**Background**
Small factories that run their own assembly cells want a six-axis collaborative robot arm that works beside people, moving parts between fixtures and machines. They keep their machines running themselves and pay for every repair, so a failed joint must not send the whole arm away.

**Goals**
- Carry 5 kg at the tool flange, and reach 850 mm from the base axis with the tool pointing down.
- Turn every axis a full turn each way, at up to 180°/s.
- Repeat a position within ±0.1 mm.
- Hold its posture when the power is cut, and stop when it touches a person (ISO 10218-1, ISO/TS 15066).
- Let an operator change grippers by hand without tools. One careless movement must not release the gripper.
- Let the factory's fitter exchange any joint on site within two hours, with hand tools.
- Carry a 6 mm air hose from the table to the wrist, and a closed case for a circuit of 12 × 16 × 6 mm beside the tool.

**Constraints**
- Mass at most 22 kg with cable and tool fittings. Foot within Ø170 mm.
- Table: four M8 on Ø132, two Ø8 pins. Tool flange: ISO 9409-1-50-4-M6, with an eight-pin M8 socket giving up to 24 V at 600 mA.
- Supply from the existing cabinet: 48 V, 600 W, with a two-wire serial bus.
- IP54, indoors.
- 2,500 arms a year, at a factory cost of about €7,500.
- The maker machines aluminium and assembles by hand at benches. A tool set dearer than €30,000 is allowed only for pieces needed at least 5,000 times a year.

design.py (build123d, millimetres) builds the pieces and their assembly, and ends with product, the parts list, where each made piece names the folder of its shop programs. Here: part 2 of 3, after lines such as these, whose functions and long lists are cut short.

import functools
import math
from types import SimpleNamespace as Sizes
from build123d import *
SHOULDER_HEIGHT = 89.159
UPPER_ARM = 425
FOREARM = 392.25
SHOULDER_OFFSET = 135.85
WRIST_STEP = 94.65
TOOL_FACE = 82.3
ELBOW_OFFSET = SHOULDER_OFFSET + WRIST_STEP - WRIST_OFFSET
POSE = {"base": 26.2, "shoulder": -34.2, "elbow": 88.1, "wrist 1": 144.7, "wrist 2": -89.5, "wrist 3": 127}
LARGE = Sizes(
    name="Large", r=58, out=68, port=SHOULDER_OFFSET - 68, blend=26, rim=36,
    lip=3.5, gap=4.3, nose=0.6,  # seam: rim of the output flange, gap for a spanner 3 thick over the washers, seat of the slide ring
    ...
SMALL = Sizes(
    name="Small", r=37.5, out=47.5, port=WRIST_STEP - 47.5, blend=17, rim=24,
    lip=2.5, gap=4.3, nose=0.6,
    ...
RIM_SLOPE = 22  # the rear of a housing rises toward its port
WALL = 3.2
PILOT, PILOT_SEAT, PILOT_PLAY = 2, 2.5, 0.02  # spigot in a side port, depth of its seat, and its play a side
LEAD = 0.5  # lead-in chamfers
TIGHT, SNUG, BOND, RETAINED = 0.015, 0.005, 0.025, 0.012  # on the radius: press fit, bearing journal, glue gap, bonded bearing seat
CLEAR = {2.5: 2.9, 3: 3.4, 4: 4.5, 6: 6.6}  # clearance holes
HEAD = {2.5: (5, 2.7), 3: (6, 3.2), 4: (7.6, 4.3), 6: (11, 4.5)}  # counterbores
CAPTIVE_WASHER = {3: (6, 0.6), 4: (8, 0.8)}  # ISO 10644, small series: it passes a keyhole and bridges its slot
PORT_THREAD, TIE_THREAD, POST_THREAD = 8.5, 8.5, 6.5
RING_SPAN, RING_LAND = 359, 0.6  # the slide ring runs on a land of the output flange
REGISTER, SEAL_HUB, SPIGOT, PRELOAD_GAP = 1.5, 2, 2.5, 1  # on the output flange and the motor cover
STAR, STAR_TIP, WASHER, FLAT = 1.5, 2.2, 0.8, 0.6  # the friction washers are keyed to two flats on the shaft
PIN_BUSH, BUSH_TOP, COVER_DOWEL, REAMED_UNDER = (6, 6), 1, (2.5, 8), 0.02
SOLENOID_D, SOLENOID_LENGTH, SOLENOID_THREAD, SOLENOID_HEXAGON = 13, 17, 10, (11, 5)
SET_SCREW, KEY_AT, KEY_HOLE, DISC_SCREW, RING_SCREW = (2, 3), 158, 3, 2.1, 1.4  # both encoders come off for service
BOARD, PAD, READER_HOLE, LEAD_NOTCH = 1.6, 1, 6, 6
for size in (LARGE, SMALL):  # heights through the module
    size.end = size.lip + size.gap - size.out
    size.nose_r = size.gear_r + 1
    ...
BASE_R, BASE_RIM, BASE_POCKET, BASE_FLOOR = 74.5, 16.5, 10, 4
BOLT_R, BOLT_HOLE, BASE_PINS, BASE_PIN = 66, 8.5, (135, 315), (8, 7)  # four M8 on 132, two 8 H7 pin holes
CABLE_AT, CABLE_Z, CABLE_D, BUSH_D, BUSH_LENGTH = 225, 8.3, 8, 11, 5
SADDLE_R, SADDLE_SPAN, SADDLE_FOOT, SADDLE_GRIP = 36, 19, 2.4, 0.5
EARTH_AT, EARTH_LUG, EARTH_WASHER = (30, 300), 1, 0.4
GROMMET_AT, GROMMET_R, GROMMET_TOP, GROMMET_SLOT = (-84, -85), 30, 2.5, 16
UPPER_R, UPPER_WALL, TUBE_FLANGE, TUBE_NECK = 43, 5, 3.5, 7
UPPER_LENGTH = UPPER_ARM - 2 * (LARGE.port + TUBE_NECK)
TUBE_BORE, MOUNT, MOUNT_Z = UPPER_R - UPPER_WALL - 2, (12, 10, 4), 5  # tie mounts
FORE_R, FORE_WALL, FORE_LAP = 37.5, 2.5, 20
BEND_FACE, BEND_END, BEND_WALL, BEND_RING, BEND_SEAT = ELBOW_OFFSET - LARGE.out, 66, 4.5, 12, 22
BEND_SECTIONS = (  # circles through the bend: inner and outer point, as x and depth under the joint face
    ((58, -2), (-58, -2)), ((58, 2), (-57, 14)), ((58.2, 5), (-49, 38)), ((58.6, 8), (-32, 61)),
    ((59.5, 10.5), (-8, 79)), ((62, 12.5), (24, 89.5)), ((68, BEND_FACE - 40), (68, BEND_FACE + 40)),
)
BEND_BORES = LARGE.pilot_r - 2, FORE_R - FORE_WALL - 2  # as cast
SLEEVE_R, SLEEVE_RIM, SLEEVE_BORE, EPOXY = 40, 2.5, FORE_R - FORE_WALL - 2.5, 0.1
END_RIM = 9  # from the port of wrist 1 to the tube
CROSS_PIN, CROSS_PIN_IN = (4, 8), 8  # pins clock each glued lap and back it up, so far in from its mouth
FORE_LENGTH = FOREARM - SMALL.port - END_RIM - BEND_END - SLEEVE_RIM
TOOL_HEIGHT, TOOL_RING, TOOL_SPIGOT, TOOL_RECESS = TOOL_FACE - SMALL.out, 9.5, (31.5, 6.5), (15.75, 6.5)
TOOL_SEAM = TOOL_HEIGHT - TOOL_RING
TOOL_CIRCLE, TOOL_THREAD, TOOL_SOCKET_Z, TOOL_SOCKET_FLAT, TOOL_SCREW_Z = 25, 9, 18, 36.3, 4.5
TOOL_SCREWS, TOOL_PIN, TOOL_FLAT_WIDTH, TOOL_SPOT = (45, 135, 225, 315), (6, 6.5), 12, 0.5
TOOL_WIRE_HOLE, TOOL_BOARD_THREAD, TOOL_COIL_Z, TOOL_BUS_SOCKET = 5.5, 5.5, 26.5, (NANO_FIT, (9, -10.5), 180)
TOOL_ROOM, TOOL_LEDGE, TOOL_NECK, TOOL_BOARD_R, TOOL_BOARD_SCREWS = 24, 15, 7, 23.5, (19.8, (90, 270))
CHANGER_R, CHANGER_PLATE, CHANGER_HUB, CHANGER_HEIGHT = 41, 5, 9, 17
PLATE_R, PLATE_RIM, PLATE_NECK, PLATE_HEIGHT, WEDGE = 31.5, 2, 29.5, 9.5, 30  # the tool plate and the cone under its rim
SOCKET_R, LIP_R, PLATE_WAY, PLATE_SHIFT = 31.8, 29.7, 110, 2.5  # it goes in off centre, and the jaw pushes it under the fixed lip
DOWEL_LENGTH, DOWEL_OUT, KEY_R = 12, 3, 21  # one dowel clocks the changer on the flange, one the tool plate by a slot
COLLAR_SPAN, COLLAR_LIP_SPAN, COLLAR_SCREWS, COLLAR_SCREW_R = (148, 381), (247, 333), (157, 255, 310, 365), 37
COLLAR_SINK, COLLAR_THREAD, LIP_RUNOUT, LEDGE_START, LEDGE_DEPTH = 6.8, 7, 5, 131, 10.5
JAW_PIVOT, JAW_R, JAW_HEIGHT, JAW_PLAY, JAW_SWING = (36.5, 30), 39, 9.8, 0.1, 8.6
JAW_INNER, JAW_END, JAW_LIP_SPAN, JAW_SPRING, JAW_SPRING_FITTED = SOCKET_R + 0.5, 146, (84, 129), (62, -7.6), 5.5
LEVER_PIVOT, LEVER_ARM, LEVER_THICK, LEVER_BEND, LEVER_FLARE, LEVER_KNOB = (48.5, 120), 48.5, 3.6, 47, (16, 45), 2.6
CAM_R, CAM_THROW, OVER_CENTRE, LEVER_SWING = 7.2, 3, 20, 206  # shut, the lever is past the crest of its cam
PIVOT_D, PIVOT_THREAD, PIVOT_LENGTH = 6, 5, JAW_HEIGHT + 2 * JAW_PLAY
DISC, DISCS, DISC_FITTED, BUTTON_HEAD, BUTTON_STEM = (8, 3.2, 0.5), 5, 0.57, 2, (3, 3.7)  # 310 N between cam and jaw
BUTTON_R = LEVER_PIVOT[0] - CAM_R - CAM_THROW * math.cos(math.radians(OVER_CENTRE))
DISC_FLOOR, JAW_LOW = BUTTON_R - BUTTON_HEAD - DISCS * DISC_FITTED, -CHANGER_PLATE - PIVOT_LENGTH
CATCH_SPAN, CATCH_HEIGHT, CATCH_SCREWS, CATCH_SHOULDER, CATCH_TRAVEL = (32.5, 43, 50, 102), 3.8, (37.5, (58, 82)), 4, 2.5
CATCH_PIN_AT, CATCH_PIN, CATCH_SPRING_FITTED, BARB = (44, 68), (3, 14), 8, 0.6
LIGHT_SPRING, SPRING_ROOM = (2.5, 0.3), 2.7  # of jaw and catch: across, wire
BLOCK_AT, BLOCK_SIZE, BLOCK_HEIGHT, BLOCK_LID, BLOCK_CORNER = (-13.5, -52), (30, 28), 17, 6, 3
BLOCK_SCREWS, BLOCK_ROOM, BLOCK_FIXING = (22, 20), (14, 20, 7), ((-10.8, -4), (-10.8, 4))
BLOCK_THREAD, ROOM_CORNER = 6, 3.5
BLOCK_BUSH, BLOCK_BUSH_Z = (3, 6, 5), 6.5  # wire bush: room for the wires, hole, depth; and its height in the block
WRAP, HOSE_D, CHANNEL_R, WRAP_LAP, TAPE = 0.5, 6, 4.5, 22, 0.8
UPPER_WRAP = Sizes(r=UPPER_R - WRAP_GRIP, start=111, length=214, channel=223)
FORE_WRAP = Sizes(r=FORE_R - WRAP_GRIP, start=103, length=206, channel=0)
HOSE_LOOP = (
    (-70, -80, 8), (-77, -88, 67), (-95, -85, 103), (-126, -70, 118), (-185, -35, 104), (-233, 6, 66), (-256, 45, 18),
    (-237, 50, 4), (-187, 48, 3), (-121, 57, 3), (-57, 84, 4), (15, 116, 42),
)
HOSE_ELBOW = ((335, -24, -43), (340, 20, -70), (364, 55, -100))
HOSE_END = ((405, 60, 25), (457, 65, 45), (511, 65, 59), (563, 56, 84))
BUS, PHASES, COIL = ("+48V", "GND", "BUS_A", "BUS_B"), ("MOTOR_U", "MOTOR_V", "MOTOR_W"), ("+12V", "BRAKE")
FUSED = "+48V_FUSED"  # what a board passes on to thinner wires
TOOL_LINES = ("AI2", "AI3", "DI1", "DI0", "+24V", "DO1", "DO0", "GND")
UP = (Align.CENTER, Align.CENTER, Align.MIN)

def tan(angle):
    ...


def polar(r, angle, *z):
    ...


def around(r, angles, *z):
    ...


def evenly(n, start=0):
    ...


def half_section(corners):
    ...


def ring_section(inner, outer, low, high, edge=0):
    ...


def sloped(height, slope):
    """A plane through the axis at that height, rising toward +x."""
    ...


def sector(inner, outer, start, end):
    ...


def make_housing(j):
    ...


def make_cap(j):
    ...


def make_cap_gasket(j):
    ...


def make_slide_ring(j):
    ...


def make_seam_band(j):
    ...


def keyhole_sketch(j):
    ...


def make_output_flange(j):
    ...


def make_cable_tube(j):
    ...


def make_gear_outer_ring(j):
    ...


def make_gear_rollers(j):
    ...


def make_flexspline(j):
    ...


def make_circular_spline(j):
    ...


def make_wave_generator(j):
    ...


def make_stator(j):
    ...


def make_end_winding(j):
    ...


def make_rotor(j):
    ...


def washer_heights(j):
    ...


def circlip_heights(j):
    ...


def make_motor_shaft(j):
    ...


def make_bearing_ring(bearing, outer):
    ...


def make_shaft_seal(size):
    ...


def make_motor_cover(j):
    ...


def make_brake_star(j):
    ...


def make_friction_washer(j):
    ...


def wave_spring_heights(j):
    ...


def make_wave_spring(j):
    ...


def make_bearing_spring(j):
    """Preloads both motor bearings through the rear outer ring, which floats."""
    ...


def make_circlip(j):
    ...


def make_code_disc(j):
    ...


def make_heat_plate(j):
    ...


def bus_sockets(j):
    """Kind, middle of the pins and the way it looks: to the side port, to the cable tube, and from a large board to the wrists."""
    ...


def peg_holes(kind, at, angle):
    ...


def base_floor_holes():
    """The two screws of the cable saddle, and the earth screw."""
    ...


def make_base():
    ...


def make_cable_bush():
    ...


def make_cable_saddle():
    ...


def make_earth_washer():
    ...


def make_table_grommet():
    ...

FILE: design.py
def make_tie_mount():
    wide, long, high = MOUNT
    with BuildPart() as mount:  # takes a tie either way; its adhesive pad follows the bore
        with Locations((-high / 2, 0, 0)):
            Box(high, wide, long)
            Box(1.5, wide, 4, mode=Mode.SUBTRACT)
            Box(1.5, 4, long, mode=Mode.SUBTRACT)
        with Locations((-TOOL_ROOM, 0, 0)):
            Cylinder(TOOL_ROOM, long, rotation=(0, 0, 180), mode=Mode.INTERSECT)
    return mount.part


def tube_profile(r, wall, length):
    return [(r - wall, 0, LEAD), (r, 0), (r, length), (r - wall, length, LEAD)]


def make_upper_tube():
    with BuildPart() as tube:
        revolve(half_section(tube_profile(UPPER_R, UPPER_WALL, UPPER_LENGTH)), Axis.Z)
    return tube.part


def cross_holes(r, z, angles):
    """Mouths of radial holes, looking outward."""
    return [Plane(polar(r, angle, z), z_dir=polar(1, angle, 0)).location for angle in angles]


def tube_holes():
    return cross_holes(FORE_R, CROSS_PIN_IN, [0]) + cross_holes(FORE_R, FORE_LENGTH - CROSS_PIN_IN, [0, 180])


def make_forearm_tube():
    with BuildPart() as tube:
        revolve(half_section(tube_profile(FORE_R, FORE_WALL, FORE_LENGTH)), Axis.Z)
        with Locations(*tube_holes()):
            Hole(CROSS_PIN[0] / 2, 4)
    return tube.part


def bend_body(inset=0):
    discs = []
    for (x0, depth0), (x1, depth1) in BEND_SECTIONS:
        inner, outer = Vector(x0, 0, BEND_FACE - depth0), Vector(x1, 0, BEND_FACE - depth1)
        with BuildSketch(Plane((inner + outer) / 2, x_dir=inner - outer, z_dir=(inner - outer).cross(Vector(0, 1, 0)))) as disc:
            Circle((inner - outer).length / 2 - inset)
        discs.append(disc.sketch)
    with BuildPart() as body:
        loft(discs)
    return body.part


def bend_core(reach=3):
    """The hollow of the elbow bend as cast, reaching so far past both faces."""
    ring_z, seat_x = BEND_FACE - BEND_RING, BEND_END - BEND_SEAT
    with BuildPart() as core:
        add(bend_body(BEND_WALL))
        split(bisect_by=Plane.XY.offset(ring_z), keep=Keep.BOTTOM)
        split(bisect_by=Plane.YZ.offset(seat_x), keep=Keep.BOTTOM)
        with Locations((0, 0, ring_z - 6)):
            Cylinder(BEND_BORES[0], BEND_RING + 6 + reach, align=UP)
        with Locations(Plane.YZ.offset(seat_x - 8)):
            Cylinder(BEND_BORES[1], BEND_SEAT + 8 + reach, align=UP)
    return core.part


def make_elbow_bend():
    joint_face, tube_face = Plane.XY.offset(BEND_FACE), Plane.YZ.offset(BEND_END)
    with BuildPart() as bend:
        add(bend_body())
        add(bend_core(), mode=Mode.SUBTRACT)
        split(bisect_by=joint_face, keep=Keep.BOTTOM)
        split(bisect_by=tube_face, keep=Keep.BOTTOM)
        with Locations(joint_face):
            CounterSinkHole(LARGE.pilot_r, LARGE.pilot_r + LEAD, PILOT_SEAT, 90)
            with Locations(*around(LARGE.ring_r, LARGE.keyholes)):
                Hole(LARGE.screw / 2, PORT_THREAD)
        with Locations(tube_face):
            CounterSinkHole(FORE_R - FORE_WALL, FORE_R - FORE_WALL + LEAD, BEND_SEAT, 90)
            with Locations(*cross_holes(SLEEVE_R, -CROSS_PIN_IN, [0, 180])):
                Hole(CROSS_PIN[0] / 2, 7)
    return bend.part


def forearm_sleeve_profile():
    seat, bore, far = FORE_R - FORE_WALL - EPOXY, SLEEVE_BORE, SLEEVE_RIM + FORE_LAP
    return [
        (bore, 1 - BEND_SEAT, 1), (seat, 1 - BEND_SEAT, LEAD), (seat, 0), (SLEEVE_R, 0), (SLEEVE_R, SLEEVE_RIM, 1),
        (seat, SLEEVE_RIM), (seat, far, LEAD), (bore, far, 1),
    ]


def sleeve_holes(in_bend, in_tube):
    """The two pairs of cross pins, at these radii."""
    return cross_holes(in_bend, -CROSS_PIN_IN, [90, 270]) + cross_holes(in_tube, SLEEVE_RIM + CROSS_PIN_IN, [0, 180])


def make_forearm_sleeve():
    with BuildPart() as sleeve:  # bonded into bend and tube; only its rim is seen
        revolve(half_section(forearm_sleeve_profile()), Axis.Z)
        with Locations(*sleeve_holes(FORE_R, FORE_R)):
            Hole((CROSS_PIN[0] - REAMED_UNDER) / 2, 7)
    return sleeve.part


def forearm_end_profile():
    j, seat, far = SMALL, FORE_R - FORE_WALL - EPOXY, END_RIM + FORE_LAP
    pilot_r, seam = j.pilot_r - PILOT_PLAY, j.lip + j.gap + j.nose
    return [
        (22, -PILOT, 1), (pilot_r, -PILOT, LEAD), (pilot_r, 0), (j.r, 0, 0.3), (j.r, END_RIM), (seat, END_RIM), (seat, far, LEAD),
        (seat - 2.5, far, 1), (seat - 2.5, seam + 4), (22, seam + 4, 1),
    ]


def make_forearm_end():
    j = SMALL
    with BuildPart() as end:
        revolve(half_section(forearm_end_profile()), Axis.Z)
        revolve(ring_section(j.pilot_r - 0.5, j.r + 1, j.lip, j.lip + j.gap), Axis.Z, mode=Mode.SUBTRACT)  # for screw heads and spanner
        revolve(ring_section(j.nose_r, j.r + 1, j.lip - RING_LAND, j.lip + j.gap + j.nose), Axis.Z, mode=Mode.SUBTRACT)
        extrude(keyhole_sketch(j), j.lip, mode=Mode.SUBTRACT)
        with Locations(*cross_holes(FORE_R, END_RIM + CROSS_PIN_IN, [0])):
            Hole((CROSS_PIN[0] - REAMED_UNDER) / 2, 7)
    return end.part


def wrap_path(w):
    """From the inner edge on: (inner radius, degrees) of each roll, (None, length) of each straight; and the angle at which the inner edge lies."""
    centre = w.r + WRAP + 0.6 + HOSE_D + 0.6 - CHANNEL_R
    leave, land = (math.degrees(math.acos((r - CHANNEL_R) / centre)) for r in (w.r, w.r + WRAP + TAPE))
    lap = math.degrees(WRAP_LAP / w.r)
    start = land - 5
    return [(w.r, 360 - leave - start), (None, centre * math.sin(math.radians(leave))), (CHANNEL_R, leave + land),
        (None, centre * math.sin(math.radians(land))), (w.r + WRAP + TAPE, lap)], start


def make_wrap(w):
    """A sheet round the tube and over the hose, which lies on the +x side; the outer end closes on the inner by hook and loop."""
    path, angle = wrap_path(w)
    at = Vector(polar(w.r, angle))
    with BuildPart() as wrap:
        with BuildSketch():
            for r, amount in path:
                if r:
                    centre = at - Vector(polar(r, angle))
                    with Locations(centre):
                        add(sector(r, r + WRAP, angle, angle + amount))
                    angle += amount
                    at = centre + Vector(polar(r, angle))
                else:
                    with Locations(Pos(at) * Rot(0, 0, angle) * Pos(WRAP / 2, amount / 2)):
                        Rectangle(WRAP, amount)
                    at += Vector(polar(amount, angle + 90))
        extrude(amount=w.length, dir=(0, 0, 1))
    return wrap.part


def make_wrap_tape(w):
    path, start = wrap_path(w)
    with BuildPart() as tape:  # hook and loop, closed
        extrude(sector(w.r + WRAP, w.r + WRAP + TAPE, start + 6, start + 4 + path[-1][1]), w.length, (0, 0, 1))
    return tape.part


# Tool flange

def tool_ring_profile():
    return [(SMALL.pilot_r, 0, LEAD), (SMALL.r, 0, 0.4), (SMALL.r, TOOL_RING, 0.3), (SMALL.pilot_r, TOOL_RING, LEAD)]


def make_tool_ring():
    with BuildPart() as ring:
        revolve(half_section(tool_ring_profile()), Axis.Z)
        with Locations(*around(SMALL.ring_r, SMALL.keyholes)):
            Hole(CLEAR[3] / 2)
        with Locations(Plane((SMALL.r, 0, TOOL_SCREW_Z), z_dir=(1, 0, 0))):
            CounterBoreHole(CLEAR[3] / 2, HEAD[3][0] / 2, TOOL_SPOT, 12)
    return ring.part


def tool_flange_profile():
    (spigot_r, spigot), (recess_r, recess), neck_r = TOOL_SPIGOT, TOOL_RECESS, SMALL.pilot_r - PILOT_PLAY
    return [
        (0, recess), (recess_r, recess), (recess_r, 0, LEAD), (spigot_r, 0, LEAD), (spigot_r, spigot),
        (SMALL.r, spigot, 1), (SMALL.r, TOOL_SEAM, 0.4), (neck_r, TOOL_SEAM),
        (neck_r, TOOL_SEAM + TOOL_NECK, 0.3), (TOOL_ROOM, TOOL_SEAM + TOOL_NECK, 0.3), (TOOL_ROOM, TOOL_LEDGE),
        (17, TOOL_LEDGE), (17, TOOL_LEDGE - 4), (0, TOOL_LEDGE - 4),
    ]


def make_tool_flange():
    with BuildPart() as flange:
        revolve(half_section(tool_flange_profile()), Axis.Z)
        with Locations(*around(TOOL_CIRCLE, TOOL_SCREWS)):
            Hole(3, TOOL_THREAD)
        with Locations((TOOL_CIRCLE, 0)):  # 6 H7
            Hole(TOOL_PIN[0] / 2, TOOL_PIN[1])
        with Locations(Plane((TOOL_SOCKET_FLAT, 0, TOOL_SOCKET_Z), x_dir=(0, 1, 0), z_dir=(1, 0, 0))):
            Box(30, TOOL_FLAT_WIDTH, 3, align=UP, mode=Mode.SUBTRACT)
            Hole(4, 8)
            Hole(TOOL_WIRE_HOLE / 2, TOOL_SOCKET_FLAT - TOOL_ROOM + 1)
        with Locations(Plane((SMALL.pilot_r, 0, TOOL_SEAM + TOOL_SCREW_Z), z_dir=(1, 0, 0))):
            Hole(1.5, 4)
        with Locations(*around(SMALL.ring_r, SMALL.keyholes, TOOL_SEAM)):
            Hole(1.5, TOOL_THREAD)
        with Locations(*around(*TOOL_BOARD_SCREWS, TOOL_LEDGE)):
            Hole(1.5, TOOL_BOARD_THREAD)
    return flange.part


def tool_board_outline():
    with BuildSketch() as outline:
        Circle(TOOL_BOARD_R)
        with Locations(*around(*TOOL_BOARD_SCREWS)):
            Circle(1.6, mode=Mode.SUBTRACT)
    return outline.sketch


def make_tool_board():
    with BuildPart() as board:
        with BuildSketch():
            add(tool_board_outline())
            add(peg_holes(*TOOL_BUS_SOCKET), mode=Mode.SUBTRACT)
        extrude(amount=BOARD)
    return board.part


def make_tool_socket():
    with BuildPart() as socket:  # M8, eight pins, IEC 61076-2-104, with its screw cap on
        revolve(half_section([(0, -6), (4, -6, 0.4), (4, 0), (5, 0), (5, 2), (4.2, 2), (4.2, 3), (5, 3), (5, 9.5, 1.2), (0, 9.5)]), Axis.Z)
    return socket.part


# Tool changer

def changer_outline():
    with BuildSketch() as outline:
        Circle(CHANGER_R)
        with Locations(Rot(0, 0, LEVER_PIVOT[1]) * Pos(LEVER_PIVOT[0] - 6, 0)):
            RectangleRounded(23, 18, 7)
        with Locations((BLOCK_AT[0] + BLOCK_FIXING[0][0] + 2, BLOCK_AT[1] + 10)):  # shelf under the side block
            RectangleRounded(12, 38, 4)
        fillet([v for v in outline.vertices() if abs(math.hypot(v.X, v.Y) - CHANGER_R) < 0.01 and abs(v.Y) > 1], 5.5)
    return outline.sketch


def changer_block_holes():
    return [(BLOCK_AT[0] + x, BLOCK_AT[1] + y) for x, y in BLOCK_FIXING]


def changer_dowels():
    """Lower ends of the robot's dowel and the tool plate's."""
    return [(TOOL_CIRCLE, 0, -DOWEL_LENGTH / 2), polar(-KEY_R, PLATE_WAY, -CHANGER_HUB - DOWEL_OUT)]


def make_changer_plate():
    pilot_r = TOOL_RECESS[0] - PILOT_PLAY
    with BuildPart() as plate:
        extrude(changer_outline(), -CHANGER_PLATE)
        revolve(half_section([(0, -CHANGER_HUB), (SOCKET_R - PILOT_PLAY, -CHANGER_HUB, 0.3),
            (SOCKET_R - PILOT_PLAY, 0), (pilot_r, 0), (pilot_r, PILOT, 0.3), (0, PILOT)]), Axis.Z)
        with Locations(Plane((0, 0, -CHANGER_HUB), x_dir=(1, 0, 0), z_dir=(0, 0, -1))):
            with Locations(*around(TOOL_CIRCLE, TOOL_SCREWS)):
                CounterBoreHole(CLEAR[6] / 2, HEAD[6][0] / 2, HEAD[6][1])
        with Locations(*changer_dowels()):
            Hole((TOOL_PIN[0] - REAMED_UNDER) / 2)
        with Locations(*around(*CATCH_SCREWS)):
            Hole(1.5)
        with Locations(*around(COLLAR_SCREW_R, COLLAR_SCREWS)):
            CounterSinkHole(CLEAR[3] / 2, COLLAR_SINK / 2, CHANGER_PLATE, 90)
        with Locations(polar(*JAW_PIVOT), polar(*LEVER_PIVOT)):
            Hole(PIVOT_THREAD / 2)
        with Locations(*changer_block_holes()):
            Hole(CLEAR[3] / 2)
    return plate.part


def on_cone(r):
    """A point of the cone on which both lips draw the tool plate up against the hub."""
    return r, -CHANGER_HUB - PLATE_RIM - (PLATE_R - r) * tan(WEDGE)


def tool_plate_profile():
    top, face, bore = -CHANGER_HUB, -CHANGER_HUB - PLATE_HEIGHT, TOOL_RECESS[0]
    return [(bore, face, LEAD), (PLATE_NECK, face, LEAD), on_cone(PLATE_NECK), on_cone(PLATE_R), (PLATE_R, top, LEAD), (bore, top, LEAD)]


def key_slot():
    with BuildSketch() as slot:
        with Locations(polar(-KEY_R - PLATE_SHIFT / 2, PLATE_WAY)):
            SlotCenterToCenter(PLATE_SHIFT + 1, TOOL_PIN[0] + 0.03, rotation=PLATE_WAY)
    return slot.sketch


def make_tool_plate():
    with BuildPart() as plate:  # stays on the tool; its face is ISO 9409-1-50-4-M6
        revolve(half_section(tool_plate_profile()), Axis.Z)
        extrude(Pos(0, 0, -CHANGER_HUB) * key_slot(), DOWEL_OUT + 0.5, (0, 0, -1), mode=Mode.SUBTRACT)
        with Locations(*around(TOOL_CIRCLE, TOOL_SCREWS, -CHANGER_HUB)):
            Hole(3)
        with Locations((TOOL_CIRCLE, 0, -CHANGER_HUB)):  # 6 H7
            Hole(TOOL_PIN[0] / 2)
    return plate.part


def lip_ring_profile(inner, low, high):
    return [(LIP_R, low), (CHANGER_R, low), (CHANGER_R, high), (inner, high), on_cone(inner), on_cone(LIP_R)]


def collar_relief():
    """Centre of the second bore, in which the tool plate goes past the lip."""
    return polar(PLATE_SHIFT + PLATE_R - SOCKET_R, PLATE_WAY)


def make_changer_collar():
    lip_start, lip_end = COLLAR_LIP_SPAN
    with BuildPart() as collar:
        revolve(half_section(lip_ring_profile(SOCKET_R, -CHANGER_HEIGHT, -CHANGER_PLATE)), Axis.Z)
        with BuildSketch():
            add(sector(LIP_R - 1, CHANGER_R + 1, COLLAR_SPAN[1] - 360, LEDGE_START))
            add(sector(LIP_R - 1, SOCKET_R, lip_end - 360, lip_start))
            with Locations(*around(SOCKET_R - LIP_RUNOUT, COLLAR_LIP_SPAN)):
                Circle(LIP_RUNOUT)
            with Locations(collar_relief()):
                Circle(SOCKET_R)
            with Locations(*around(TOOL_CIRCLE, TOOL_SCREWS)):  # lets the screw heads past
                Circle(HEAD[6][0] / 2)
        extrude(amount=-CHANGER_HEIGHT, dir=(0, 0, 1), mode=Mode.SUBTRACT)
        extrude(sector(LIP_R, CHANGER_R + 1, LEDGE_START - 1, COLLAR_SPAN[0]), LEDGE_DEPTH, (0, 0, -1), mode=Mode.SUBTRACT)  # ledge for the jaw
        with Locations(*around(COLLAR_SCREW_R, COLLAR_SCREWS, -CHANGER_PLATE)):
            Hole(1.5, COLLAR_THREAD)
    return collar.part


def jaw_sketch():
    with BuildSketch() as jaw:
        add(sector(JAW_INNER, JAW_R, JAW_PIVOT[1], JAW_END))
        with Locations(polar(*JAW_PIVOT)):
            Circle(JAW_PIVOT[0] - JAW_INNER)
        fillet(jaw.vertices().sort_by_distance(polar(JAW_R, JAW_PIVOT[1] + 7, 0))[0], LIP_RUNOUT)
        add(sector(LIP_R, JAW_INNER + 1, JAW_LIP_SPAN[0], JAW_END))
        with Locations(polar(JAW_INNER - LIP_RUNOUT, JAW_LIP_SPAN[0])):
            Circle(LIP_RUNOUT, mode=Mode.SUBTRACT)
        with Locations(Rot(0, 0, LEVER_PIVOT[1]) * Pos(BUTTON_R + 1.5, 0)):  # clears the cam
            Rectangle(4, 30, mode=Mode.SUBTRACT)
    return jaw.sketch


def button_way(r):
    """On the line through the cam's thrust button, looking outward."""
    return cross_holes(r, JAW_LOW + JAW_HEIGHT / 2, [LEVER_PIVOT[1]])[0]


def jaw_spring_seat():
    return cross_holes(SOCKET_R - PILOT_PLAY, JAW_SPRING[1], JAW_SPRING[:1])[0]


def make_changer_jaw():
    with BuildPart() as jaw:
        revolve(half_section(lip_ring_profile(JAW_INNER, JAW_LOW, JAW_LOW + JAW_HEIGHT)), Axis.Z)
        extrude(jaw_sketch(), CHANGER_HEIGHT, (0, 0, -1), mode=Mode.INTERSECT)
        tongue = sector(LIP_R - 1, CHANGER_R, JAW_LIP_SPAN[1], JAW_END + 1)  # lies on the collar's ledge
        extrude(Pos(0, 0, -LEDGE_DEPTH) * tongue, JAW_HEIGHT, (0, 0, -1), mode=Mode.SUBTRACT)
        with Locations(polar(*JAW_PIVOT)):
            Hole(PIVOT_D / 2)
        with Locations(button_way(BUTTON_R)):
            CounterBoreHole(BUTTON_STEM[0] / 2 + 0.05, DISC[0] / 2 + 0.1, BUTTON_R - DISC_FLOOR, BUTTON_R - LIP_R + 1)
        with Locations(jaw_spring_seat()):
            Cylinder(SPRING_ROOM / 2, JAW_SPRING_FITTED, align=UP, mode=Mode.SUBTRACT)
    return jaw.part


def thrust_button_profile():
    (stem, length), head = BUTTON_STEM, DISC[0] / 2
    return [(0, -BUTTON_HEAD - length), (stem / 2, -BUTTON_HEAD - length, 0.3), (stem / 2, -BUTTON_HEAD), (head, -BUTTON_HEAD), (head, 0), (0, 0)]


def make_thrust_button():
    with BuildPart() as button:
        revolve(half_section(thrust_button_profile()), Axis.Z)
    return button.part


def make_disc_spring():
    outer, inner, thick, half = DISC[0] / 2, DISC[1] / 2, DISC[2], DISC_FITTED / 2
    with BuildPart() as disc:  # as squeezed
        revolve(half_section([(inner, half - thick), (outer, -half), (outer, thick - half), (inner, half)]), Axis.Z)
    return disc.part


def lever_casting():
    (x, y), pin_r, low = polar(*CATCH_PIN_AT), CATCH_PIN[0] / 2, Plane.XY.offset(JAW_LOW + JAW_PLAY)
    post, barb = x - pin_r - 0.2, y - pin_r - 0.1
    (flare_r, flare), half = LEVER_FLARE, LEVER_THICK / 2
    with BuildPart() as lever:
        with BuildSketch(low) as arm:
            add(sector(LEVER_ARM - half, LEVER_ARM + half, LEVER_BEND, LEVER_PIVOT[1]))
            with Locations(Pos(polar(LEVER_ARM + flare_r, LEVER_BEND)) * Rot(0, 0, LEVER_BEND + 180)):
                add(sector(flare_r - half, flare_r + half, 0, flare))
                with Locations(polar(flare_r, flare)):
                    knob = Circle(LEVER_KNOB)
            fillet(arm.vertices().sort_by_distance(knob.center())[:2], LEVER_KNOB)
            with Locations(Vector(polar(*LEVER_PIVOT)) - Vector(polar(CAM_THROW, LEVER_PIVOT[1] - OVER_CENTRE))):
                cam = Circle(CAM_R)
            fillet([v for v in arm.vertices().sort_by_distance(cam.center()) if abs(Vector(v).length - LEVER_ARM) < half + 0.01][:2], 1.5)
        extrude(amount=JAW_HEIGHT)
        fillet(lever.faces().filter_by(Axis.Z).edges(), 0.8)
        with BuildSketch(low.offset(1)):  # the heel that stops it on the jaw, with a barb that snaps under the catch pin
            Polygon((post - LEVER_THICK, y + 6), (post - LEVER_THICK, y - 5), (post, y - 5), (x + BARB, barb - 0.3), (x + BARB, barb),
                (post, barb), (post, y + 6), align=None)
            Circle(JAW_R, mode=Mode.SUBTRACT)
        extrude(amount=JAW_HEIGHT - 2)
    return lever.part


def make_changer_lever():
    with BuildPart() as lever:
        add(lever_casting())
        with Locations(polar(*LEVER_PIVOT)):
            Hole(PIVOT_D / 2)
    return lever.part


def catch_sketch():
    with BuildSketch() as catch:
        add(sector(*CATCH_SPAN))
        fillet(catch.vertices(), 2)
        with Locations(polar(*CATCH_PIN_AT)):
            Circle(CATCH_PIN[0])
        fillet([v for v in catch.vertices() if abs(math.hypot(v.X, v.Y) - CATCH_SPAN[1]) < 0.01 and math.dist((v.X, v.Y), polar(*CATCH_PIN_AT)) < 4], 5)
    return catch.sketch


def catch_slots():
    with BuildSketch() as slots:
        with Locations(*((x - CATCH_TRAVEL / 2, y) for x, y in around(*CATCH_SCREWS))):
            SlotCenterToCenter(CATCH_TRAVEL, CATCH_SHOULDER + 0.04)
    return slots.sketch


def catch_spring_seat():
    """The spring stands on the shoulder of the second screw."""
    x, y = around(*CATCH_SCREWS)[1]
    return Pos(x - CATCH_SHOULDER / 2 + 0.02, y, SPRING_ROOM / 2) * Rot(0, -90, 0)


def catch_channel():
    """Ends of the spring's channel, 3 wide."""
    x, y, _ = catch_spring_seat().position
    return (x, y), (x - CATCH_SPRING_FITTED + math.sqrt(1.5 ** 2 - (LIGHT_SPRING[0] / 2) ** 2), y)


def make_changer_catch():
    start, end = map(Vector, catch_channel())
    with BuildPart() as catch:  # its pin locks the shut lever until a thumb slides it toward the lever's tip
        extrude(catch_sketch() - catch_slots(), CATCH_HEIGHT, (0, 0, 1))
        with BuildSketch():
            SlotCenterPoint((start + end) / 2, end, 3)
        extrude(amount=SPRING_ROOM, mode=Mode.SUBTRACT)
        with Locations(polar(*CATCH_PIN_AT)):
            Hole((CATCH_PIN[0] - REAMED_UNDER) / 2)
    return catch.part


def make_side_block():
    high = BLOCK_HEIGHT - BLOCK_LID
    with BuildPart() as block:  # case of an electric module; left empty
        with BuildSketch():
            RectangleRounded(*BLOCK_SIZE, BLOCK_CORNER)
        extrude(amount=high)
        with BuildSketch(Plane.XY.offset(high)):
            RectangleRounded(*BLOCK_ROOM[:2], ROOM_CORNER)
        extrude(amount=-BLOCK_ROOM[2], mode=Mode.SUBTRACT)
        with Locations((0, 0, high)):
            with GridLocations(*BLOCK_SCREWS, 2, 2):
                Hole(1.25, BLOCK_THREAD)
        with Locations(*BLOCK_FIXING):
            Hole(1.5, BLOCK_THREAD)
        wires, hole, depth = BLOCK_BUSH
        with Locations(Plane((BLOCK_SIZE[0] / 2, 0, BLOCK_BUSH_Z), z_dir=(1, 0, 0))):  # way in for the wires
            CounterBoreHole(wires / 2 + 0.25, hole / 2, depth, (BLOCK_SIZE[0] - BLOCK_ROOM[0]) / 2 + 1)
    return block.part


def make_block_bush():
    wires, hole, depth = BLOCK_BUSH
    outer = hole / 2 + 0.2
    with BuildPart() as bush:  # its outer skin is shut until the wires pierce it
        revolve(half_section([(wires / 2, -depth), (outer, -depth, 0.4), (outer, 0.8, 0.4), (0, 0.8), (0, 0), (wires / 2, 0)]), Axis.Z)
    return bush.part


def make_block_lid():
    with BuildPart() as lid:
        with BuildSketch():
            RectangleRounded(*BLOCK_SIZE, BLOCK_CORNER)
        extrude(amount=-BLOCK_LID)
        with GridLocations(*BLOCK_SCREWS, 2, 2):
            CounterBoreHole(CLEAR[2.5] / 2, HEAD[2.5][0] / 2, HEAD[2.5][1])
    return lid.part


# Standard parts

SCREW_HEADS = {  # across, high, key
    "ISO4762": {2.5: (4.5, 2.5, 2), 3: (5.5, 3, 2.5), 4: (7, 4, 3)},
    "ISO7380": {3: (5.7, 1.65, 2), 6: (10.5, 3.3, 4), 8: (14, 4.4, 5)},
    "ISO4017": {3: (5.5, 2, 0), 4: (7, 2.8, 0)},
    "ISO10642": {3: (6.72, 0, 2)},
}


@functools.cache
def make_screw(standard, d, length):
    across, high, key = SCREW_HEADS[standard][d]
    with BuildPart() as screw:
        revolve(half_section([(0, -length), (d / 2, -length, 0.1 * d), (d / 2, 0), (0, 0)]), Axis.Z)
        if standard == "ISO4017":
            with BuildSketch():
                RegularPolygon(across / 2, 6, major_radius=False)
            extrude(amount=high)
        elif standard == "ISO10642":
            Cone(d / 2, across / 2, (across - d) / 2, align=(Align.CENTER, Align.CENTER, Align.MAX))
        elif standard == "ISO7380":
            with BuildSketch(Plane.XZ):
                with BuildLine():
                    rim = Polyline((0.2 * across, high), (0, high), (0, 0), (across / 2, 0), (across / 2, 0.15 * high))
                    RadiusArc(rim @ 0, rim @ 1, 0.55 * across)
                make_face()
            revolve(axis=Axis.Z)
        else:
            revolve(half_section([(0, 0), (across / 2, 0), (across / 2, high, 0.1 * d), (0, high)]), Axis.Z)
        if key:
            with BuildSketch(Plane.XY.offset(high)):
                RegularPolygon(key / 2, 6, major_radius=False)
            extrude(amount=-0.55 * key, mode=Mode.SUBTRACT)
    return screw.part


def make_coupling_screw(d, length):
    """A hexagon screw with a captive washer, which bears on z = 0; both drawn as one."""
    across, thick = CAPTIVE_WASHER[d]
    with BuildPart() as screw:
        Cylinder(across / 2, thick, align=UP)
        with Locations((0, 0, thick)):
            add(make_screw("ISO4017", d, length))
    return screw.part


def make_shoulder_screw(d, length, thread, thread_length):
    thread_r, shoulder_r, head_r, top = thread / 2, d / 2 - 0.02, d / 2 + 1.5, length + 2
    with BuildPart() as screw:
        revolve(half_section([(0, -thread_length), (thread_r, -thread_length, 0.3), (thread_r, 0), (shoulder_r, 0),
            (shoulder_r, length), (head_r, length), (head_r, top, 0.4), (0, top)]), Axis.Z)
        with BuildSketch(Plane.XY.offset(top)):
            RegularPolygon(d / 4, 6, major_radius=False)
        extrude(amount=-0.3 * d, mode=Mode.SUBTRACT)
    return screw.part


def make_set_screw(d, length):
    with BuildPart() as screw:
        revolve(half_section([(0, -length), (d / 2, -length, 0.12 * d), (d / 2, 0), (0, 0)]), Axis.Z)
        with BuildSketch():
            RegularPolygon(0.225 * d, 6, major_radius=False)
        extrude(amount=-0.6 * d, mode=Mode.SUBTRACT)
    return screw.part


def make_dowel(d, length):
    with BuildPart() as dowel:
        revolve(half_section([(0, 0), (d / 2, 0, 0.1 * d), (d / 2, length, 0.1 * d), (0, length)]), Axis.Z)
    return dowel.part


# Where everything stands

ALONG_X, FLIP = Rot(0, 90, 0), Rot(180, 0, 0)
BASE_JOINT = Pos(0, 0, SHOULDER_HEIGHT) * Rot(0, 0, POSE["base"])
SHOULDER_OUT = BASE_JOINT * Pos(SHOULDER_OFFSET, 0, 0) * ALONG_X
SHOULDER = SHOULDER_OUT * Rot(0, 0, 180 + POSE["shoulder"])
ELBOW = SHOULDER * Pos(UPPER_ARM, 0, 0) * Rot(0, 0, 180)
BEND = SHOULDER * Pos(UPPER_ARM, 0, -ELBOW_OFFSET) * Rot(0, 0, POSE["elbow"])
NEXT_WRIST = Pos(0, 0, -WRIST_STEP) * Rot(0, -90, 0)
WRIST_1 = BEND * Pos(FOREARM, 0, 0) * Rot(0, 180, 0)
WRIST_2 = WRIST_1 * Rot(0, 0, POSE["wrist 1"]) * NEXT_WRIST
WRIST_3 = WRIST_2 * Rot(0, 0, POSE["wrist 2"]) * NEXT_WRIST
TOOL = WRIST_3 * Rot(0, 0, POSE["wrist 3"]) * Pos(0, 0, -TOOL_FACE)
FOREARM_END = WRIST_1 * Pos(SMALL.port, 0, 0) * ALONG_X
SLEEVE = BEND * Pos(BEND_END, 0, 0) * ALONG_X
CROSS_PINS = [FOREARM_END * cross_holes(FORE_R - LEAD, END_RIM + CROSS_PIN_IN, [0])[0], *(SLEEVE * p for p in sleeve_holes(SLEEVE_R - LEAD, FORE_R - LEAD))]
TUBE_ENDS = [at * Pos(LARGE.port, 0, 0) * ALONG_X for at in (SHOULDER, ELBOW)]
TIE_MOUNTS = [
    *(end * Pos(TUBE_BORE, 0, MOUNT_Z) for end in TUBE_ENDS), SLEEVE * Rot(0, 0, 90) * Pos(SLEEVE_BORE, 0, FORE_LAP / 2),
    TOOL * Rot(0, 0, 180) * Pos(TOOL_ROOM, 0, TOOL_COIL_Z),
]
BLOCK = TOOL * Pos(*BLOCK_AT)
CABLE_WAY = Rot(0, 0, CABLE_AT)
LINKS = ["base", "shoulder link", "upper arm", "forearm", "wrist 1 link", "wrist 2 link", "tool"]
MODULES = [  # k counts all modules and n those of one size; at is the housing's place, out the output's
    Sizes(name=name, k=k, n=k % 3, j=j, at=at, out=out, housed=LINKS[k + (k < 2)], driven=LINKS[k + (k >= 2)])
    for k, (name, j, at, out) in enumerate([
        ("base", LARGE, BASE_JOINT, Pos(0, 0, SHOULDER_HEIGHT)),
        ("shoulder", LARGE, SHOULDER, SHOULDER_OUT),
        ("elbow", LARGE, ELBOW, BEND * Pos(0, 0, ELBOW_OFFSET)),
        ("wrist 1", SMALL, WRIST_1, WRIST_1 * Rot(0, 0, POSE["wrist 1"])),
        ("wrist 2", SMALL, WRIST_2, WRIST_2 * Rot(0, 0, POSE["wrist 2"])),
        ("wrist 3", SMALL, WRIST_3, TOOL * Pos(0, 0, TOOL_FACE)),
    ])
]


def point(place, *xyz):
    return [round(v, 4) for v in (place * Pos(*xyz)).position]


def way(place, *xyz):
    return [round(v, 7) for v in (place * Pos(*xyz)).position - place.position]


def housed(j, *points):
    """Places in each housing of that size; a bare number is a height on the axis."""
    return [m.at * Pos(p if isinstance(p, tuple) else (0, 0, p)) for m in MODULES if m.j is j for p in points or [0]]


def driven(j, *points):
    """The same on each output."""
    return [m.out * Pos(p if isinstance(p, tuple) else (0, 0, p)) for m in MODULES if m.j is j for p in points or [0]]


def keyed(j, *heights):
    """Places on the axis, turned with their set screw toward the key hole."""
    return [place * Rot(0, 0, KEY_AT) for place in housed(j, *heights)]

def set_screws(j):
    """The code disc's bears on a flat of the shaft, the encoder ring's on the cable tube."""
    tips = (j.shaft_r - FLAT, j.disc_top - DISC_SCREW), (j.tube_r - RETAINED, j.tube_end - RING_SCREW)
    return [place * Pos(r + SET_SCREW[1], 0, z) * ALONG_X for place in keyed(j) for r, z in tips]


def at_brake(z):
    return [m.at * Pos(polar(m.j.pin_r, m.j.pin_at, m.j.deck + z)) for m in MODULES]


def wrapped(link, w):
    return link * Pos(w.start, 0, 0) * Plane.YZ.location * Rot(0, 0, w.channel)


def copies(name, count, before=0):
    return [f"{name}-{before + i + 1}" for i in range(count)]


def own(m, name, count=1):
    """The copies of a piece that belong to module m; the pieces that both sizes share begin with a capital."""
    return copies(name, count, m.k * count) if name[0].isupper() else copies(f"{m.j.name} {name}", count, m.n * count)


def several(m, *names):
    return [own(m, name)[0] for name in names]


GEAR = ("gear outer ring", "gear rollers", "flexspline", "circular spline", "wave generator")


def module_pieces(j, screws, gear, motor, bearings, small_parts):
    made = {
        "housing": ("aluminium A380", "#77797b paint"), "cap": ("PP", "#c6d0d6 plastic"), "cap gasket": ("foam", "black rubber"),
        "slide ring": ("PTFE", "white plastic"), "seam band": ("rubber NBR", "black rubber"), "output flange": ("aluminium 7075-T6", "aluminium"),
        "cable tube": ("aluminium 6061-T6", "aluminium"), "motor shaft": ("alloy steel 42CrMo4", "bright steel"),
        "motor cover": ("aluminium A380", "aluminium"), "friction washer": ("phosphor bronze", "bronze"),
        "brake star": ("spring steel", "blackened steel"), "heat plate": ("aluminium A380", "aluminium"),
        "thermal pad": ("silicone", "grey rubber"), "drive board": ("FR4", "green"),
    }
    pieces = {name: {"folder": f"{j.name.lower()}_{name.replace(' ', '_')}", "material": material, "finish": finish}
        for name, (material, finish) in made.items()}
    pieces["slide ring"]["flexible"] = True
    pieces.update({name: {"bought": screw} for name, screw in zip(("gear screw", "output screw"), screws)})
    for name, grams in zip(GEAR, gear[1]):
        pieces[name] = {"bought": gear[0], "material": "alloy steel",
            "finish": "grey steel" if name in GEAR[:3:2] else "bright steel", "grams": grams}
    for name, grams, material, finish in zip(("stator", "end winding", "rotor"), motor[1],
        ("laminated silicon steel", "copper, potted", "steel ring with neodymium magnets"), ("steel", "copper", "nickel")):
        pieces[name] = {"bought": motor[0], "material": material, "finish": finish, "grams": grams}
    for name, (bought, *grams) in zip(("shaft bearing", "tube bearing"), bearings):
        for ring, g in zip(("outer", "inner"), grams):
            pieces[f"{name} {ring} ring"] = {"bought": bought, "material": "bearing steel", "finish": "ground steel", "grams": g}
    kinds = {
        "shaft seal": ("rubber", "black rubber"), "circlip": ("spring steel", "blackened steel"), "wave spring": ("spring steel", "bright steel"),
        "code disc": ("aluminium", "chrome"), "encoder ring": ("steel", "blackened steel"), "standoff": ("brass", "brass"),
        "inner seal": ("rubber", "black rubber"), "bearing spring": ("spring steel", "bright steel"), "wire grommet": ("rubber", "black rubber"),
    }
    for (name, (material, finish)), (bought, grams) in zip(kinds.items(), small_parts):
        pieces[name] = {"bought": bought, "material": material, "finish": finish, "grams": grams}
    pieces["wave spring"]["flexible"] = pieces["bearing spring"]["flexible"] = True
    for name, outer, inner, z in (("code disc", j.shaft_r + 2.5, j.shaft_r, -DISC_SCREW), ("encoder ring", j.magnet_r, j.tube_r, -RING_SCREW)):
        pieces[name]["threads"] = [{"male": False, "d": SET_SCREW[0], "pitch": 0.4, "from": [outer, 0, z], "to": [inner, 0, z]}]
    pieces["standoff"]["threads"] = [
        {"male": True, "d": 3, "pitch": 0.5, "from": [0, 0, 0], "to": [0, 0, -6]},
        {"male": False, "d": 3, "pitch": 0.5, "from": [0, 0, j.standoff], "to": [0, 0, j.standoff - 7]},
    ]
    pieces["circular spline"]["threads"] = [
        {"male": False, "d": j.screw, "pitch": {3: 0.5, 4: 0.7}[j.screw], "from": [x, y, j.gear_front], "to": [x, y, j.gear_front + j.gear_thread]}
        for x, y in around(j.out_r, evenly(j.out_n))
    ]
    return {f"{j.name} {name}": piece for name, piece in pieces.items()}


def module_bodies(m):
    j = m.j
    return {
        m.housed: [
            *several(m, "housing", "cap", "cap gasket", "slide ring", "seam band", *GEAR[:3], "shaft seal",
                "stator", "motor cover", "heat plate", "tube bearing outer ring", "bearing spring", "Pin bush", "Cover dowel"),
            *several(m, "thermal pad", "drive board", "wire grommet", "Optical reader", "Magnetic reader", "Brake solenoid", "Brake spring"),
            *own(m, "end winding", 2), *own(m, "shaft bearing outer ring", 2), *own(m, "gear screw", j.ring_n), *own(m, "Cover screw", 4),
            *own(m, "standoff", len(j.posts)), *cap_screws(m),
        ],
        m.driven: [
            *several(m, "circular spline", "output flange", "cable tube", "inner seal", "tube bearing inner ring", "encoder ring"),
            *own(m, "output screw", j.out_n), *own(m, "coupling screw", len(j.keyholes)), own(m, "Set screw", 2)[1],
        ],
        f"{m.name} rotor": [*several(m, "motor shaft", "rotor", "wave generator", "code disc"), *own(m, "wave spring", j.slip_n),
            *own(m, "circlip", 2), *own(m, "friction washer", 2), *own(m, "shaft bearing inner ring", 2), own(m, "Set screw", 2)[0]],
        f"{m.name} brake star": own(m, "brake star"),
        f"{m.name} brake pin": several(m, "Brake pin", "Solenoid plunger"),
    }


def cap_screws(m):
    return copies("Cap screw", len(m.j.posts), sum(len(other.j.posts) for other in MODULES[:m.k]))


def module_joins(m):
    joins = [[*several(m, a, b), how] for a, b, how in (
        ("shaft seal", "housing", "press"), ("inner seal", "output flange", "press"), ("stator", "housing", "glue"),
        ("rotor", "motor shaft", "glue"), ("wave generator", "motor shaft", "press"),
        ("cable tube", "output flange", "glue"), ("tube bearing outer ring", "heat plate", "glue"),  # the tube slides out of its bearing
        ("Brake pin", "Solenoid plunger", "press"), ("Pin bush", "motor cover", "press"), ("Cover dowel", "motor cover", "press"),
        ("Optical reader", "drive board", "solder"), ("Magnetic reader", "drive board", "solder"), ("cap gasket", "housing", "glue"),
        ("wire grommet", "drive board", "press"),
        ("seam band", "slide ring", "press"),  # stretched on
        ("thermal pad", "heat plate", "glue"),  # tacky by itself, and squeezed by the board
    )]
    joins += [[clip, *own(m, "motor shaft"), "snap"] for clip in own(m, "circlip", 2)]
    joins += [[own(m, "shaft bearing outer ring", 2)[0], *own(m, "housing"), "glue"]]  # a slow compound: it sets once the gear has centred the shaft
    return joins + [[ring, *own(m, "motor shaft"), "press"] for ring in own(m, "shaft bearing inner ring", 2)]


def put(names, place=None, side=None, travel=0, **more):
    return {"put": names, **({"from": way(place, *side), "travel": travel} if place else {}), **more}


def twisted_on(names, place, side, angle):
    """A keyhole coupling: pushed on along the axis of place, then twisted home."""
    return put(names, place, (0, 0, side), 30, turn={"at": point(place, 0, 0, 0), "axis": way(place, 0, 0, 1), "angle": angle})


def module_order(m):
    j = m.j
    rear = lambda names, travel=110: put(names, m.at, (0, 0, 1), travel)
    front = lambda names, travel=60: put(names, m.at, (0, 0, -1), travel)
    group = lambda name, first, *steps: {"group": f"{m.name} {name}", "steps": [put(first), *steps]}
    made_up = lambda name: [f"@{m.name} {name}"]
    bearings = [list(rings) for rings in zip(own(m, "shaft bearing outer ring", 2), own(m, "shaft bearing inner ring", 2))]
    clips, washers, grubs = (own(m, name, 2) for name in ("circlip", "friction washer", "Set screw"))
    sideways = lambda names: put(names, m.at, polar(1, KEY_AT, 0), j.r)
    return group(
        "module", own(m, "housing"),
        front(own(m, "shaft seal")), rear(own(m, "stator") + own(m, "end winding", 2)),
        group("shaft", own(m, "motor shaft"), rear(own(m, "rotor")), front(bearings[0]), rear(bearings[1])), rear(made_up("shaft"), 140),
        rear(own(m, "bearing spring")),
        group("cover", own(m, "motor cover"), rear(several(m, "Pin bush", "Cover dowel"))), rear(made_up("cover")),
        front(several(m, *GEAR)), front(own(m, "gear screw", j.ring_n)),  # the press bears on the brake end of the shaft
        group("output", own(m, "output flange"), rear(own(m, "inner seal")), front(own(m, "cable tube"), 120)),
        front(made_up("output"), 120), front(own(m, "output screw", j.out_n)),
        rear(clips[:1]), *(rear([spring]) for spring in own(m, "wave spring", j.slip_n)),
        rear(washers[:1]), rear(own(m, "brake star")), rear(washers[1:]), rear(clips[1:]),
        rear(own(m, "code disc")), sideways(grubs[:1]), rear(own(m, "Brake spring")),
        group("plate", own(m, "heat plate"), front(several(m, "tube bearing outer ring", "tube bearing inner ring"))),
        rear(made_up("plate")), rear(own(m, "Cover screw", 4)),
        rear(own(m, "encoder ring")), sideways(grubs[1:]),
        group("brake", several(m, "Brake solenoid", "Solenoid plunger"), front(own(m, "Brake pin"))), rear(made_up("brake")),
        rear(own(m, "thermal pad")),
        group("board", own(m, "drive board"), front(several(m, "Optical reader", "Magnetic reader"))),
        rear(made_up("board")), rear(own(m, "standoff", len(j.posts))),
    )


def closing_order(m):
    rear = lambda names: put(names, m.at, (0, 0, 1), 60)
    return [
        rear(own(m, "wire grommet")), rear(own(m, "cap gasket")), rear(own(m, "cap")), rear(cap_screws(m)),
        put(own(m, "slide ring"), in_place="opened"),
        put(own(m, "seam band"), in_place="opened"),  # endless: parked on the barrel before the joint is coupled, then slid over
    ]


# Wiring

SUPPLY_AMPS = 12.5
BUS_COLOURS = ("red", "black", "white", "blue")
TOOL_COLOURS = ("white", "brown", "green", "yellow", "grey", "pink", "blue", "red")


def socket(m, ref, **more):
    return {"board": own(m, "drive board")[0], "ref": ref, **more}


def bus_plug(m, ref):
    kind, _, angle = bus_sockets(m.j)[ref]
    return socket(m, ref, out=way(m.at, *polar(1, angle, 0)), amps=kind.amps, keyed="each bus socket faces its own wire way")


def tube_way(m):
    """From the board down the cable tube to the output face."""
    return [point(m.at, 0, 0, z) for z in (m.j.tube_end - 10, 4 - m.j.out)]


def port_way(m):
    """From the board down the channel and through the window into the side port."""
    j = m.j
    return [point(m.at, j.channel_r, 0, j.plate_top + 2), point(m.at, j.channel_r, 0, j.deck + 4), point(m.at, j.port - 5, 0, 0)]


def port_coil(m):
    """From the tie bridge in a loose spiral round the side port to its axis: it winds and unwinds as the joint there turns."""
    j, shares = m.j, (0.55, 0.7, 0.74, 0.72, 0.65, 0.55, 0.45, 0.36, 0.22)
    return [point(m.at, j.r + 2.2 + 0.35 * k, *polar(share * j.pilot_r, -60 * k)) for k, share in enumerate(shares)]


def grommet(m):
    name = own(m, "wire grommet")[0]
    return {"by": name, "at": point(m.at, 0, 0, m.j.board_z + BOARD / 2), "along": way(m.at, 0, 0, 1), "after": name}


def bridge(m):
    """Tied while the side port is still open."""
    j = m.j
    return {"tie": own(m, "housing")[0], "at": point(m.at, j.r - WALL, j.window[0] / 2 - j.grip, j.bridge_z), "along": way(m.at, 0, 0, 1),
        "after": f"@{m.name} module"}


def tie(k, bundle_r, *along):
    return {"tie": f"Tie mount-{k}", "at": point(TIE_MOUNTS[k - 1], -MOUNT[2] - bundle_r, 0, 0), "along": way(TIE_MOUNTS[k - 1], *along)}


def straight_through(nets, a, b, kinds, amps):
    return [[net, f"{a}.{pin}", f"{b}.{pin}", kind, load] for pin, (net, kind, load) in enumerate(zip(nets, kinds, amps), 1)]


def bus_wires(gauge, amps, fused=False):
    return straight_through((f"{FUSED}>{BUS[0]}", *BUS[1:]) if fused else BUS, "in", "out",
        [f"AWG{size} PTFE flex {colour}" for size, colour in zip((gauge, gauge, 24, 24), BUS_COLOURS)], (amps, amps, 0.06, 0.06))


def bus_harness(name, after, ends, holds, via, gauge, amps, fused=False, sleeved=None):
    """Fine-stranded wires that lie loose through the joints, so that each twists on its own; only the data pair is laid up."""
    via = ["in", *via, "out"]
    runs = [via]
    if sleeved:
        start, end = map(via.index, sleeved)
        runs = [via[:start + 1], {"via": via[start:end + 1], "cover": "braid"}, via[end:]]
    return {"name": name, "after": after, "ends": dict(zip(("in", "out"), ends)), "holds": holds, "runs": runs, "wires": bus_wires(gauge, amps, fused)}


def module_harnesses(m):
    j, after, leads = m.j, own(m, "standoff", len(m.j.posts))[0], m.at * Rot(0, 0, m.j.leads_at)
    exit_z = j.barrel_top - (SPIGOT + LEAD_NOTCH) / 2
    return [
        {
            "name": f"{m.name} motor leads", "after": own(m, "stator")[0],
            "ends": {"motor": {"on": own(m, "end winding", 2)[1], "by": "lead", "at": point(leads, j.stator_r - 2.2, 0, exit_z),
                "out": way(leads, 1, 0, 0), "row": way(leads, 0, 1, 0), "pitch": j.notch / 4}, "drive": socket(m, "J3", after=after)},
            "runs": [["motor", j.lead_lengths[0], point(leads, j.channel_r, 0, j.deck + 3), point(leads, j.channel_r, 0, j.plate_top + 3), "drive"]],
            "wires": straight_through(PHASES, "motor", "drive",
                [f"AWG{j.motor_wire[0]} silicone {colour}" for colour in ("brown", "black", "grey")], [j.motor_wire[1]] * 3),
        },
        {
            "name": f"{m.name} brake leads", "after": after,
            "ends": {"coil": {"on": own(m, "Brake solenoid")[0], "by": "lead",
                "at": point(m.at, *polar(j.pin_r, j.pin_at, j.plate_top + SOLENOID_LENGTH)), "out": way(m.at, 0, 0, 1),
                "row": way(m.at, 0, 1, 0), "pitch": 1.25}, "drive": socket(m, "J4")},
            "runs": [["coil", j.lead_lengths[1], "drive"]],
            "wires": straight_through(COIL, "coil", "drive", ("AWG28 silicone red", "AWG28 silicone black"), (0.17, 0.17)),
        },
    ]


def arm_harnesses():
    base, shoulder, elbow, wrist_1, wrist_2, wrist_3 = MODULES
    port_plug, tube_plug = lambda m: bus_plug(m, "J1"), lambda m: bus_plug(m, "J2")
    inward, drop = way(CABLE_WAY, -1, 0, 0), math.hypot(*GROMMET_AT) - 6
    coil = [polar(r, CABLE_AT - 60 * turn, CABLE_Z + turn) for turn, r in enumerate((15, 26, 31, 27, 16), 1)]  # takes up the twist of the base joint
    inlet = {
        "name": "Base cable", "after": "Cable bush-1",
        "ends": {
            "cabinet": {"by": "open", "at": point(CABLE_WAY, drop, 0, CABLE_D / 2 + 0.3), "out": inward},
            "in": {"by": "strip", "at": point(CABLE_WAY, SADDLE_R - 12, 0, CABLE_Z), "along": inward},
            "earth": {"on": "Earth screw-1", "by": "ring M3", "at": polar(*EARTH_AT, BASE_FLOOR),
                "out": polar(1, EARTH_AT[1] + 170, 0), "row": [0, 0, 1], "after": "Earth screw-1"},
            "out": {**tube_plug(base), "after": "@base module", "fitted_in_place": True},
        },
        "holds": {"saddle": {"by": "Cable saddle-1", "at": point(CABLE_WAY, SADDLE_R, 0, CABLE_Z), "along": inward, "after": "Saddle screw-1"},
            "grommet": grommet(base)},
        "runs": [["cabinet", 77.7, point(CABLE_WAY, BASE_R, 0, CABLE_Z), "saddle", 12, "in"],
            ["in", 270, *coil, *tube_way(base)[::-1], "grommet", 32, "out"], ["in", 35, "earth"]],
        "cables": [{
            "kind": "5x0.25 screened cable light grey", "d": CABLE_D, "from": "cabinet", "to": "in",
            "cores": [[net, str(pin), str(pin), colour + ("" if net in BUS[2:] else " 1.5 mm2"), amps] for pin, (net, colour, amps)
                in enumerate(zip((*BUS, "PE"), (*BUS_COLOURS, "green-yellow"), (SUPPLY_AMPS, SUPPLY_AMPS, 0.06, 0.06, 0)), 1)],
        }],
        "wires": [*bus_wires(16, SUPPLY_AMPS), ["PE", "in.5", "earth.1", "1.5 mm2 green-yellow"]],
    }
    upper_ends = [{**port_plug(m), "after": "Tube screw-24"} for m in (shoulder, elbow)]
    tool = {"board": "Tool board-1", "ref": "J1", "out": way(TOOL, *polar(1, TOOL_BUS_SOCKET[2], 0))}
    tool_coil = [point(TOOL, *polar(r, 60 * k + 120, TOOL_COIL_Z)) for k, r in enumerate((6, 10, 13, 16, 18, 19, 19))]
    tool_leads = {
        "name": "Tool socket leads", "after": "Tool board screw-1",
        "ends": {
            "board": {"board": "Tool board-1", "ref": "J2", "fitted_in_place": True},
            "socket": {"on": "Tool socket-1", "by": "lead", "at": point(TOOL, TOOL_SOCKET_FLAT - 6, 0, TOOL_SOCKET_Z), "out": way(TOOL, -1, 0, 0),
                       "pins": {str(pin): point(TOOL, TOOL_SOCKET_FLAT - 6, y, TOOL_SOCKET_Z + z)
                           for pin, (y, z) in enumerate([*around(1.6, evenly(7)), (0, 0)], 1)}},
        },
        "runs": [["board", 18, "socket"]],
        "wires": straight_through(TOOL_LINES, "board", "socket", [f"AWG28 PTFE {colour}" for colour in TOOL_COLOURS], [0.02] * 4 + [0.6] * 4),
    }
    return [
        inlet,
        bus_harness("Base to shoulder", "@shoulder module", (port_plug(base), tube_plug(shoulder)),
            {"bridge": bridge(base), "grommet": grommet(shoulder)},
            [42, "bridge", 295, *port_coil(base), *tube_way(shoulder)[::-1], "grommet", 32], 16, SUPPLY_AMPS),
        bus_harness("Upper arm", "Tie mount-2", upper_ends, {f"tie {k}": tie(k, 2.2, 0, 0, 1) for k in (1, 2)},
            [110, *port_way(shoulder), "tie 1", 281, "tie 2", 110, *port_way(elbow)[::-1]], 16, SUPPLY_AMPS, sleeved=("tie 1", "tie 2")),
        bus_harness("Forearm", "@first wrist", (bus_plug(elbow, "J5"), port_plug(wrist_1)),
            {"grommet": grommet(elbow), "tie": {**tie(3, 1.6, 0, 0, 1), "after": "Forearm pin-5"}, "bridge": bridge(wrist_1)},
            [10, "grommet", 255, *tube_way(elbow), point(BEND, 4, -8, 18), point(BEND, 35, 0, -12), "tie", 335, "bridge", 37], 22, 3.8,
            fused=True, sleeved=("tie", "bridge")),
        *[bus_harness(f"Wrist {m.n} to {m.n + 1}", f"@{m.name} with screws", (tube_plug(before), port_plug(m)), {"grommet": grommet(before), "bridge": bridge(m)},
            [21, "grommet", 255, *tube_way(before), *port_coil(m)[::-1], "bridge", 39], 24, amps, fused=True)
            for before, m, amps in ((wrist_1, wrist_2, 2.6), (wrist_2, wrist_3, 1.5))],
        bus_harness("Wrist 3 to tool", "Tie mount-4", ({**tube_plug(wrist_3), "after": "@tool flange"}, tool),
            {"grommet": grommet(wrist_3), "tie": tie(4, 1.5, 0, 1, 0)}, [21, "grommet", 230, *tube_way(wrist_3), *tool_coil, "tie", 27], 24, 0.4, fused=True),
        tool_leads,
    ]


def hose():
    """Out of the grommet, in a loop on the table, through both wraps, and free beside the wrist."""
    upper, fore = (wrapped(link, w) * Pos(w.r + WRAP + 0.6 + HOSE_D / 2, 0) for link, w in ((SHOULDER, UPPER_WRAP), (BEND, FORE_WRAP)))
    through = lambda body, channel, w: [[body, point(channel, 0, 0, z), way(channel, 0, 0, 1)] for z in (0, w.length)]
    stations = [
        *[["base", list(p)] for p in HOSE_LOOP], *through("upper arm", upper, UPPER_WRAP), *[["upper arm", point(SHOULDER, *p)] for p in HOSE_ELBOW],
        *through("forearm", fore, FORE_WRAP), *[["forearm", point(BEND, *p)] for p in HOSE_END],
    ]
    for before, station, after in zip(stations[:1] + stations, stations, stations[1:] + stations[-1:]):
        if len(station) == 2:
            station.append(list((Vector(after[1]) - Vector(before[1])).normalized()))
    return {"d": HOSE_D, "finish": "#dcdcdc plastic", "through": stations}


if __name__ == "__main__":
    L, S = LARGE, SMALL
    base, shoulder, elbow, wrist_1, wrist_2, wrist_3 = MODULES
    each = lambda piece, places: [place * piece for place in places]
    seam_7 = [FOREARM_END * Pos(0, 0, S.lip + S.gap + S.nose)]
    assembly = Compound(children=[
        Pos(0, 0, 0) * make_base(),  # Base-1
        *each(make_screw("ISO7380", 8, BASE_POCKET), [Pos(p) for p in around(BOLT_R, evenly(4), BASE_POCKET)]),  # Base bolt
        CABLE_WAY * Pos(BASE_R, 0, CABLE_Z) * ALONG_X * make_cable_bush(),  # Cable bush-1
        CABLE_WAY * Pos(SADDLE_R, 0, BASE_FLOOR) * make_cable_saddle(),  # Cable saddle-1
        *each(make_screw("ISO4762", 3, 6), [Pos(*p, BASE_FLOOR + SADDLE_FOOT) for p in base_floor_holes()[:2]]),  # Saddle screw
        Pos(polar(*EARTH_AT, BASE_FLOOR + EARTH_LUG)) * make_earth_washer(),  # Earth washer-1
        Pos(polar(*EARTH_AT, BASE_FLOOR + EARTH_LUG + EARTH_WASHER)) * make_screw("ISO4762", 3, 5),  # Earth screw-1
        Pos(*GROMMET_AT) * Rot(0, 0, CABLE_AT - 180) * make_table_grommet(),  # Table grommet-1
        *each(make_housing(L), housed(L)),  # Large housing
        *each(make_cap(L), housed(L)),  # Large cap
        *each(make_cap_gasket(L), [p * sloped(L.rim, RIM_SLOPE).location for p in housed(L)]),  # Large cap gasket
        *each(make_slide_ring(L), housed(L, L.end + L.nose)),  # Large slide ring
        *each(make_seam_band(L), housed(L, L.end + L.nose)),  # Large seam band
        *each(make_output_flange(L), driven(L)),  # Large output flange
        *each(make_screw("ISO4762", L.screw, 10), [p * FLIP for p in driven(L, *around(L.out_r, evenly(L.out_n), HEAD[L.screw][1] - L.out - PILOT))]),  # Large output screw
        *each(make_coupling_screw(L.screw, 10), driven(L, *around(L.ring_r, L.keyholes, L.lip - L.out))),  # Large coupling screw
        *each(make_cable_tube(L), driven(L)),  # Large cable tube
        *each(make_shaft_seal(L.inner_seal), [p * FLIP for p in driven(L, L.gear_front + REGISTER)]),  # Large inner seal
        *each(make_gear_outer_ring(L), housed(L)),  # Large gear outer ring
        *each(make_gear_rollers(L), housed(L)),  # Large gear rollers
        *each(make_flexspline(L), housed(L)),  # Large flexspline
        *each(make_circular_spline(L), driven(L)),  # Large circular spline
        *each(make_wave_generator(L), housed(L)),  # Large wave generator
        *each(make_screw("ISO4762", L.screw, 30), [p * FLIP for p in housed(L, *around(L.ring_r, evenly(L.ring_n), L.gear_back - L.gear_ring))]),  # Large gear screw
        *each(make_shaft_seal(L.seal), housed(L, L.gear_back)),  # Large shaft seal
        *each(make_bearing_ring(L.bearing, True), housed(L, L.web, L.rear_z)),  # Large shaft bearing outer ring
        *each(make_bearing_ring(L.bearing, False), housed(L, L.web, L.rear_z)),  # Large shaft bearing inner ring
        *each(make_bearing_spring(L), housed(L, L.rear_top)),  # Large bearing spring
        *each(make_stator(L), housed(L)),  # Large stator
        *each(make_end_winding(L), housed(L, L.stack_z - L.winding, L.stack_z + L.stack)),  # Large end winding
        *each(make_rotor(L), housed(L)),  # Large rotor
        *each(make_motor_shaft(L), keyed(L)),  # Large motor shaft
        *each(make_motor_cover(L), housed(L)),  # Large motor cover
        *each(make_circlip(L), housed(L, *circlip_heights(L))),  # Large circlip
        *each(make_brake_star(L), housed(L, L.star_z)),  # Large brake star
        *each(make_friction_washer(L), keyed(L, *washer_heights(L))),  # Large friction washer
        *each(make_wave_spring(L), housed(L, *wave_spring_heights(L))),  # Large wave spring
        *each(make_code_disc(L), keyed(L, L.disc_top)),  # Large code disc
        *each(make_heat_plate(L), housed(L)),  # Large heat plate
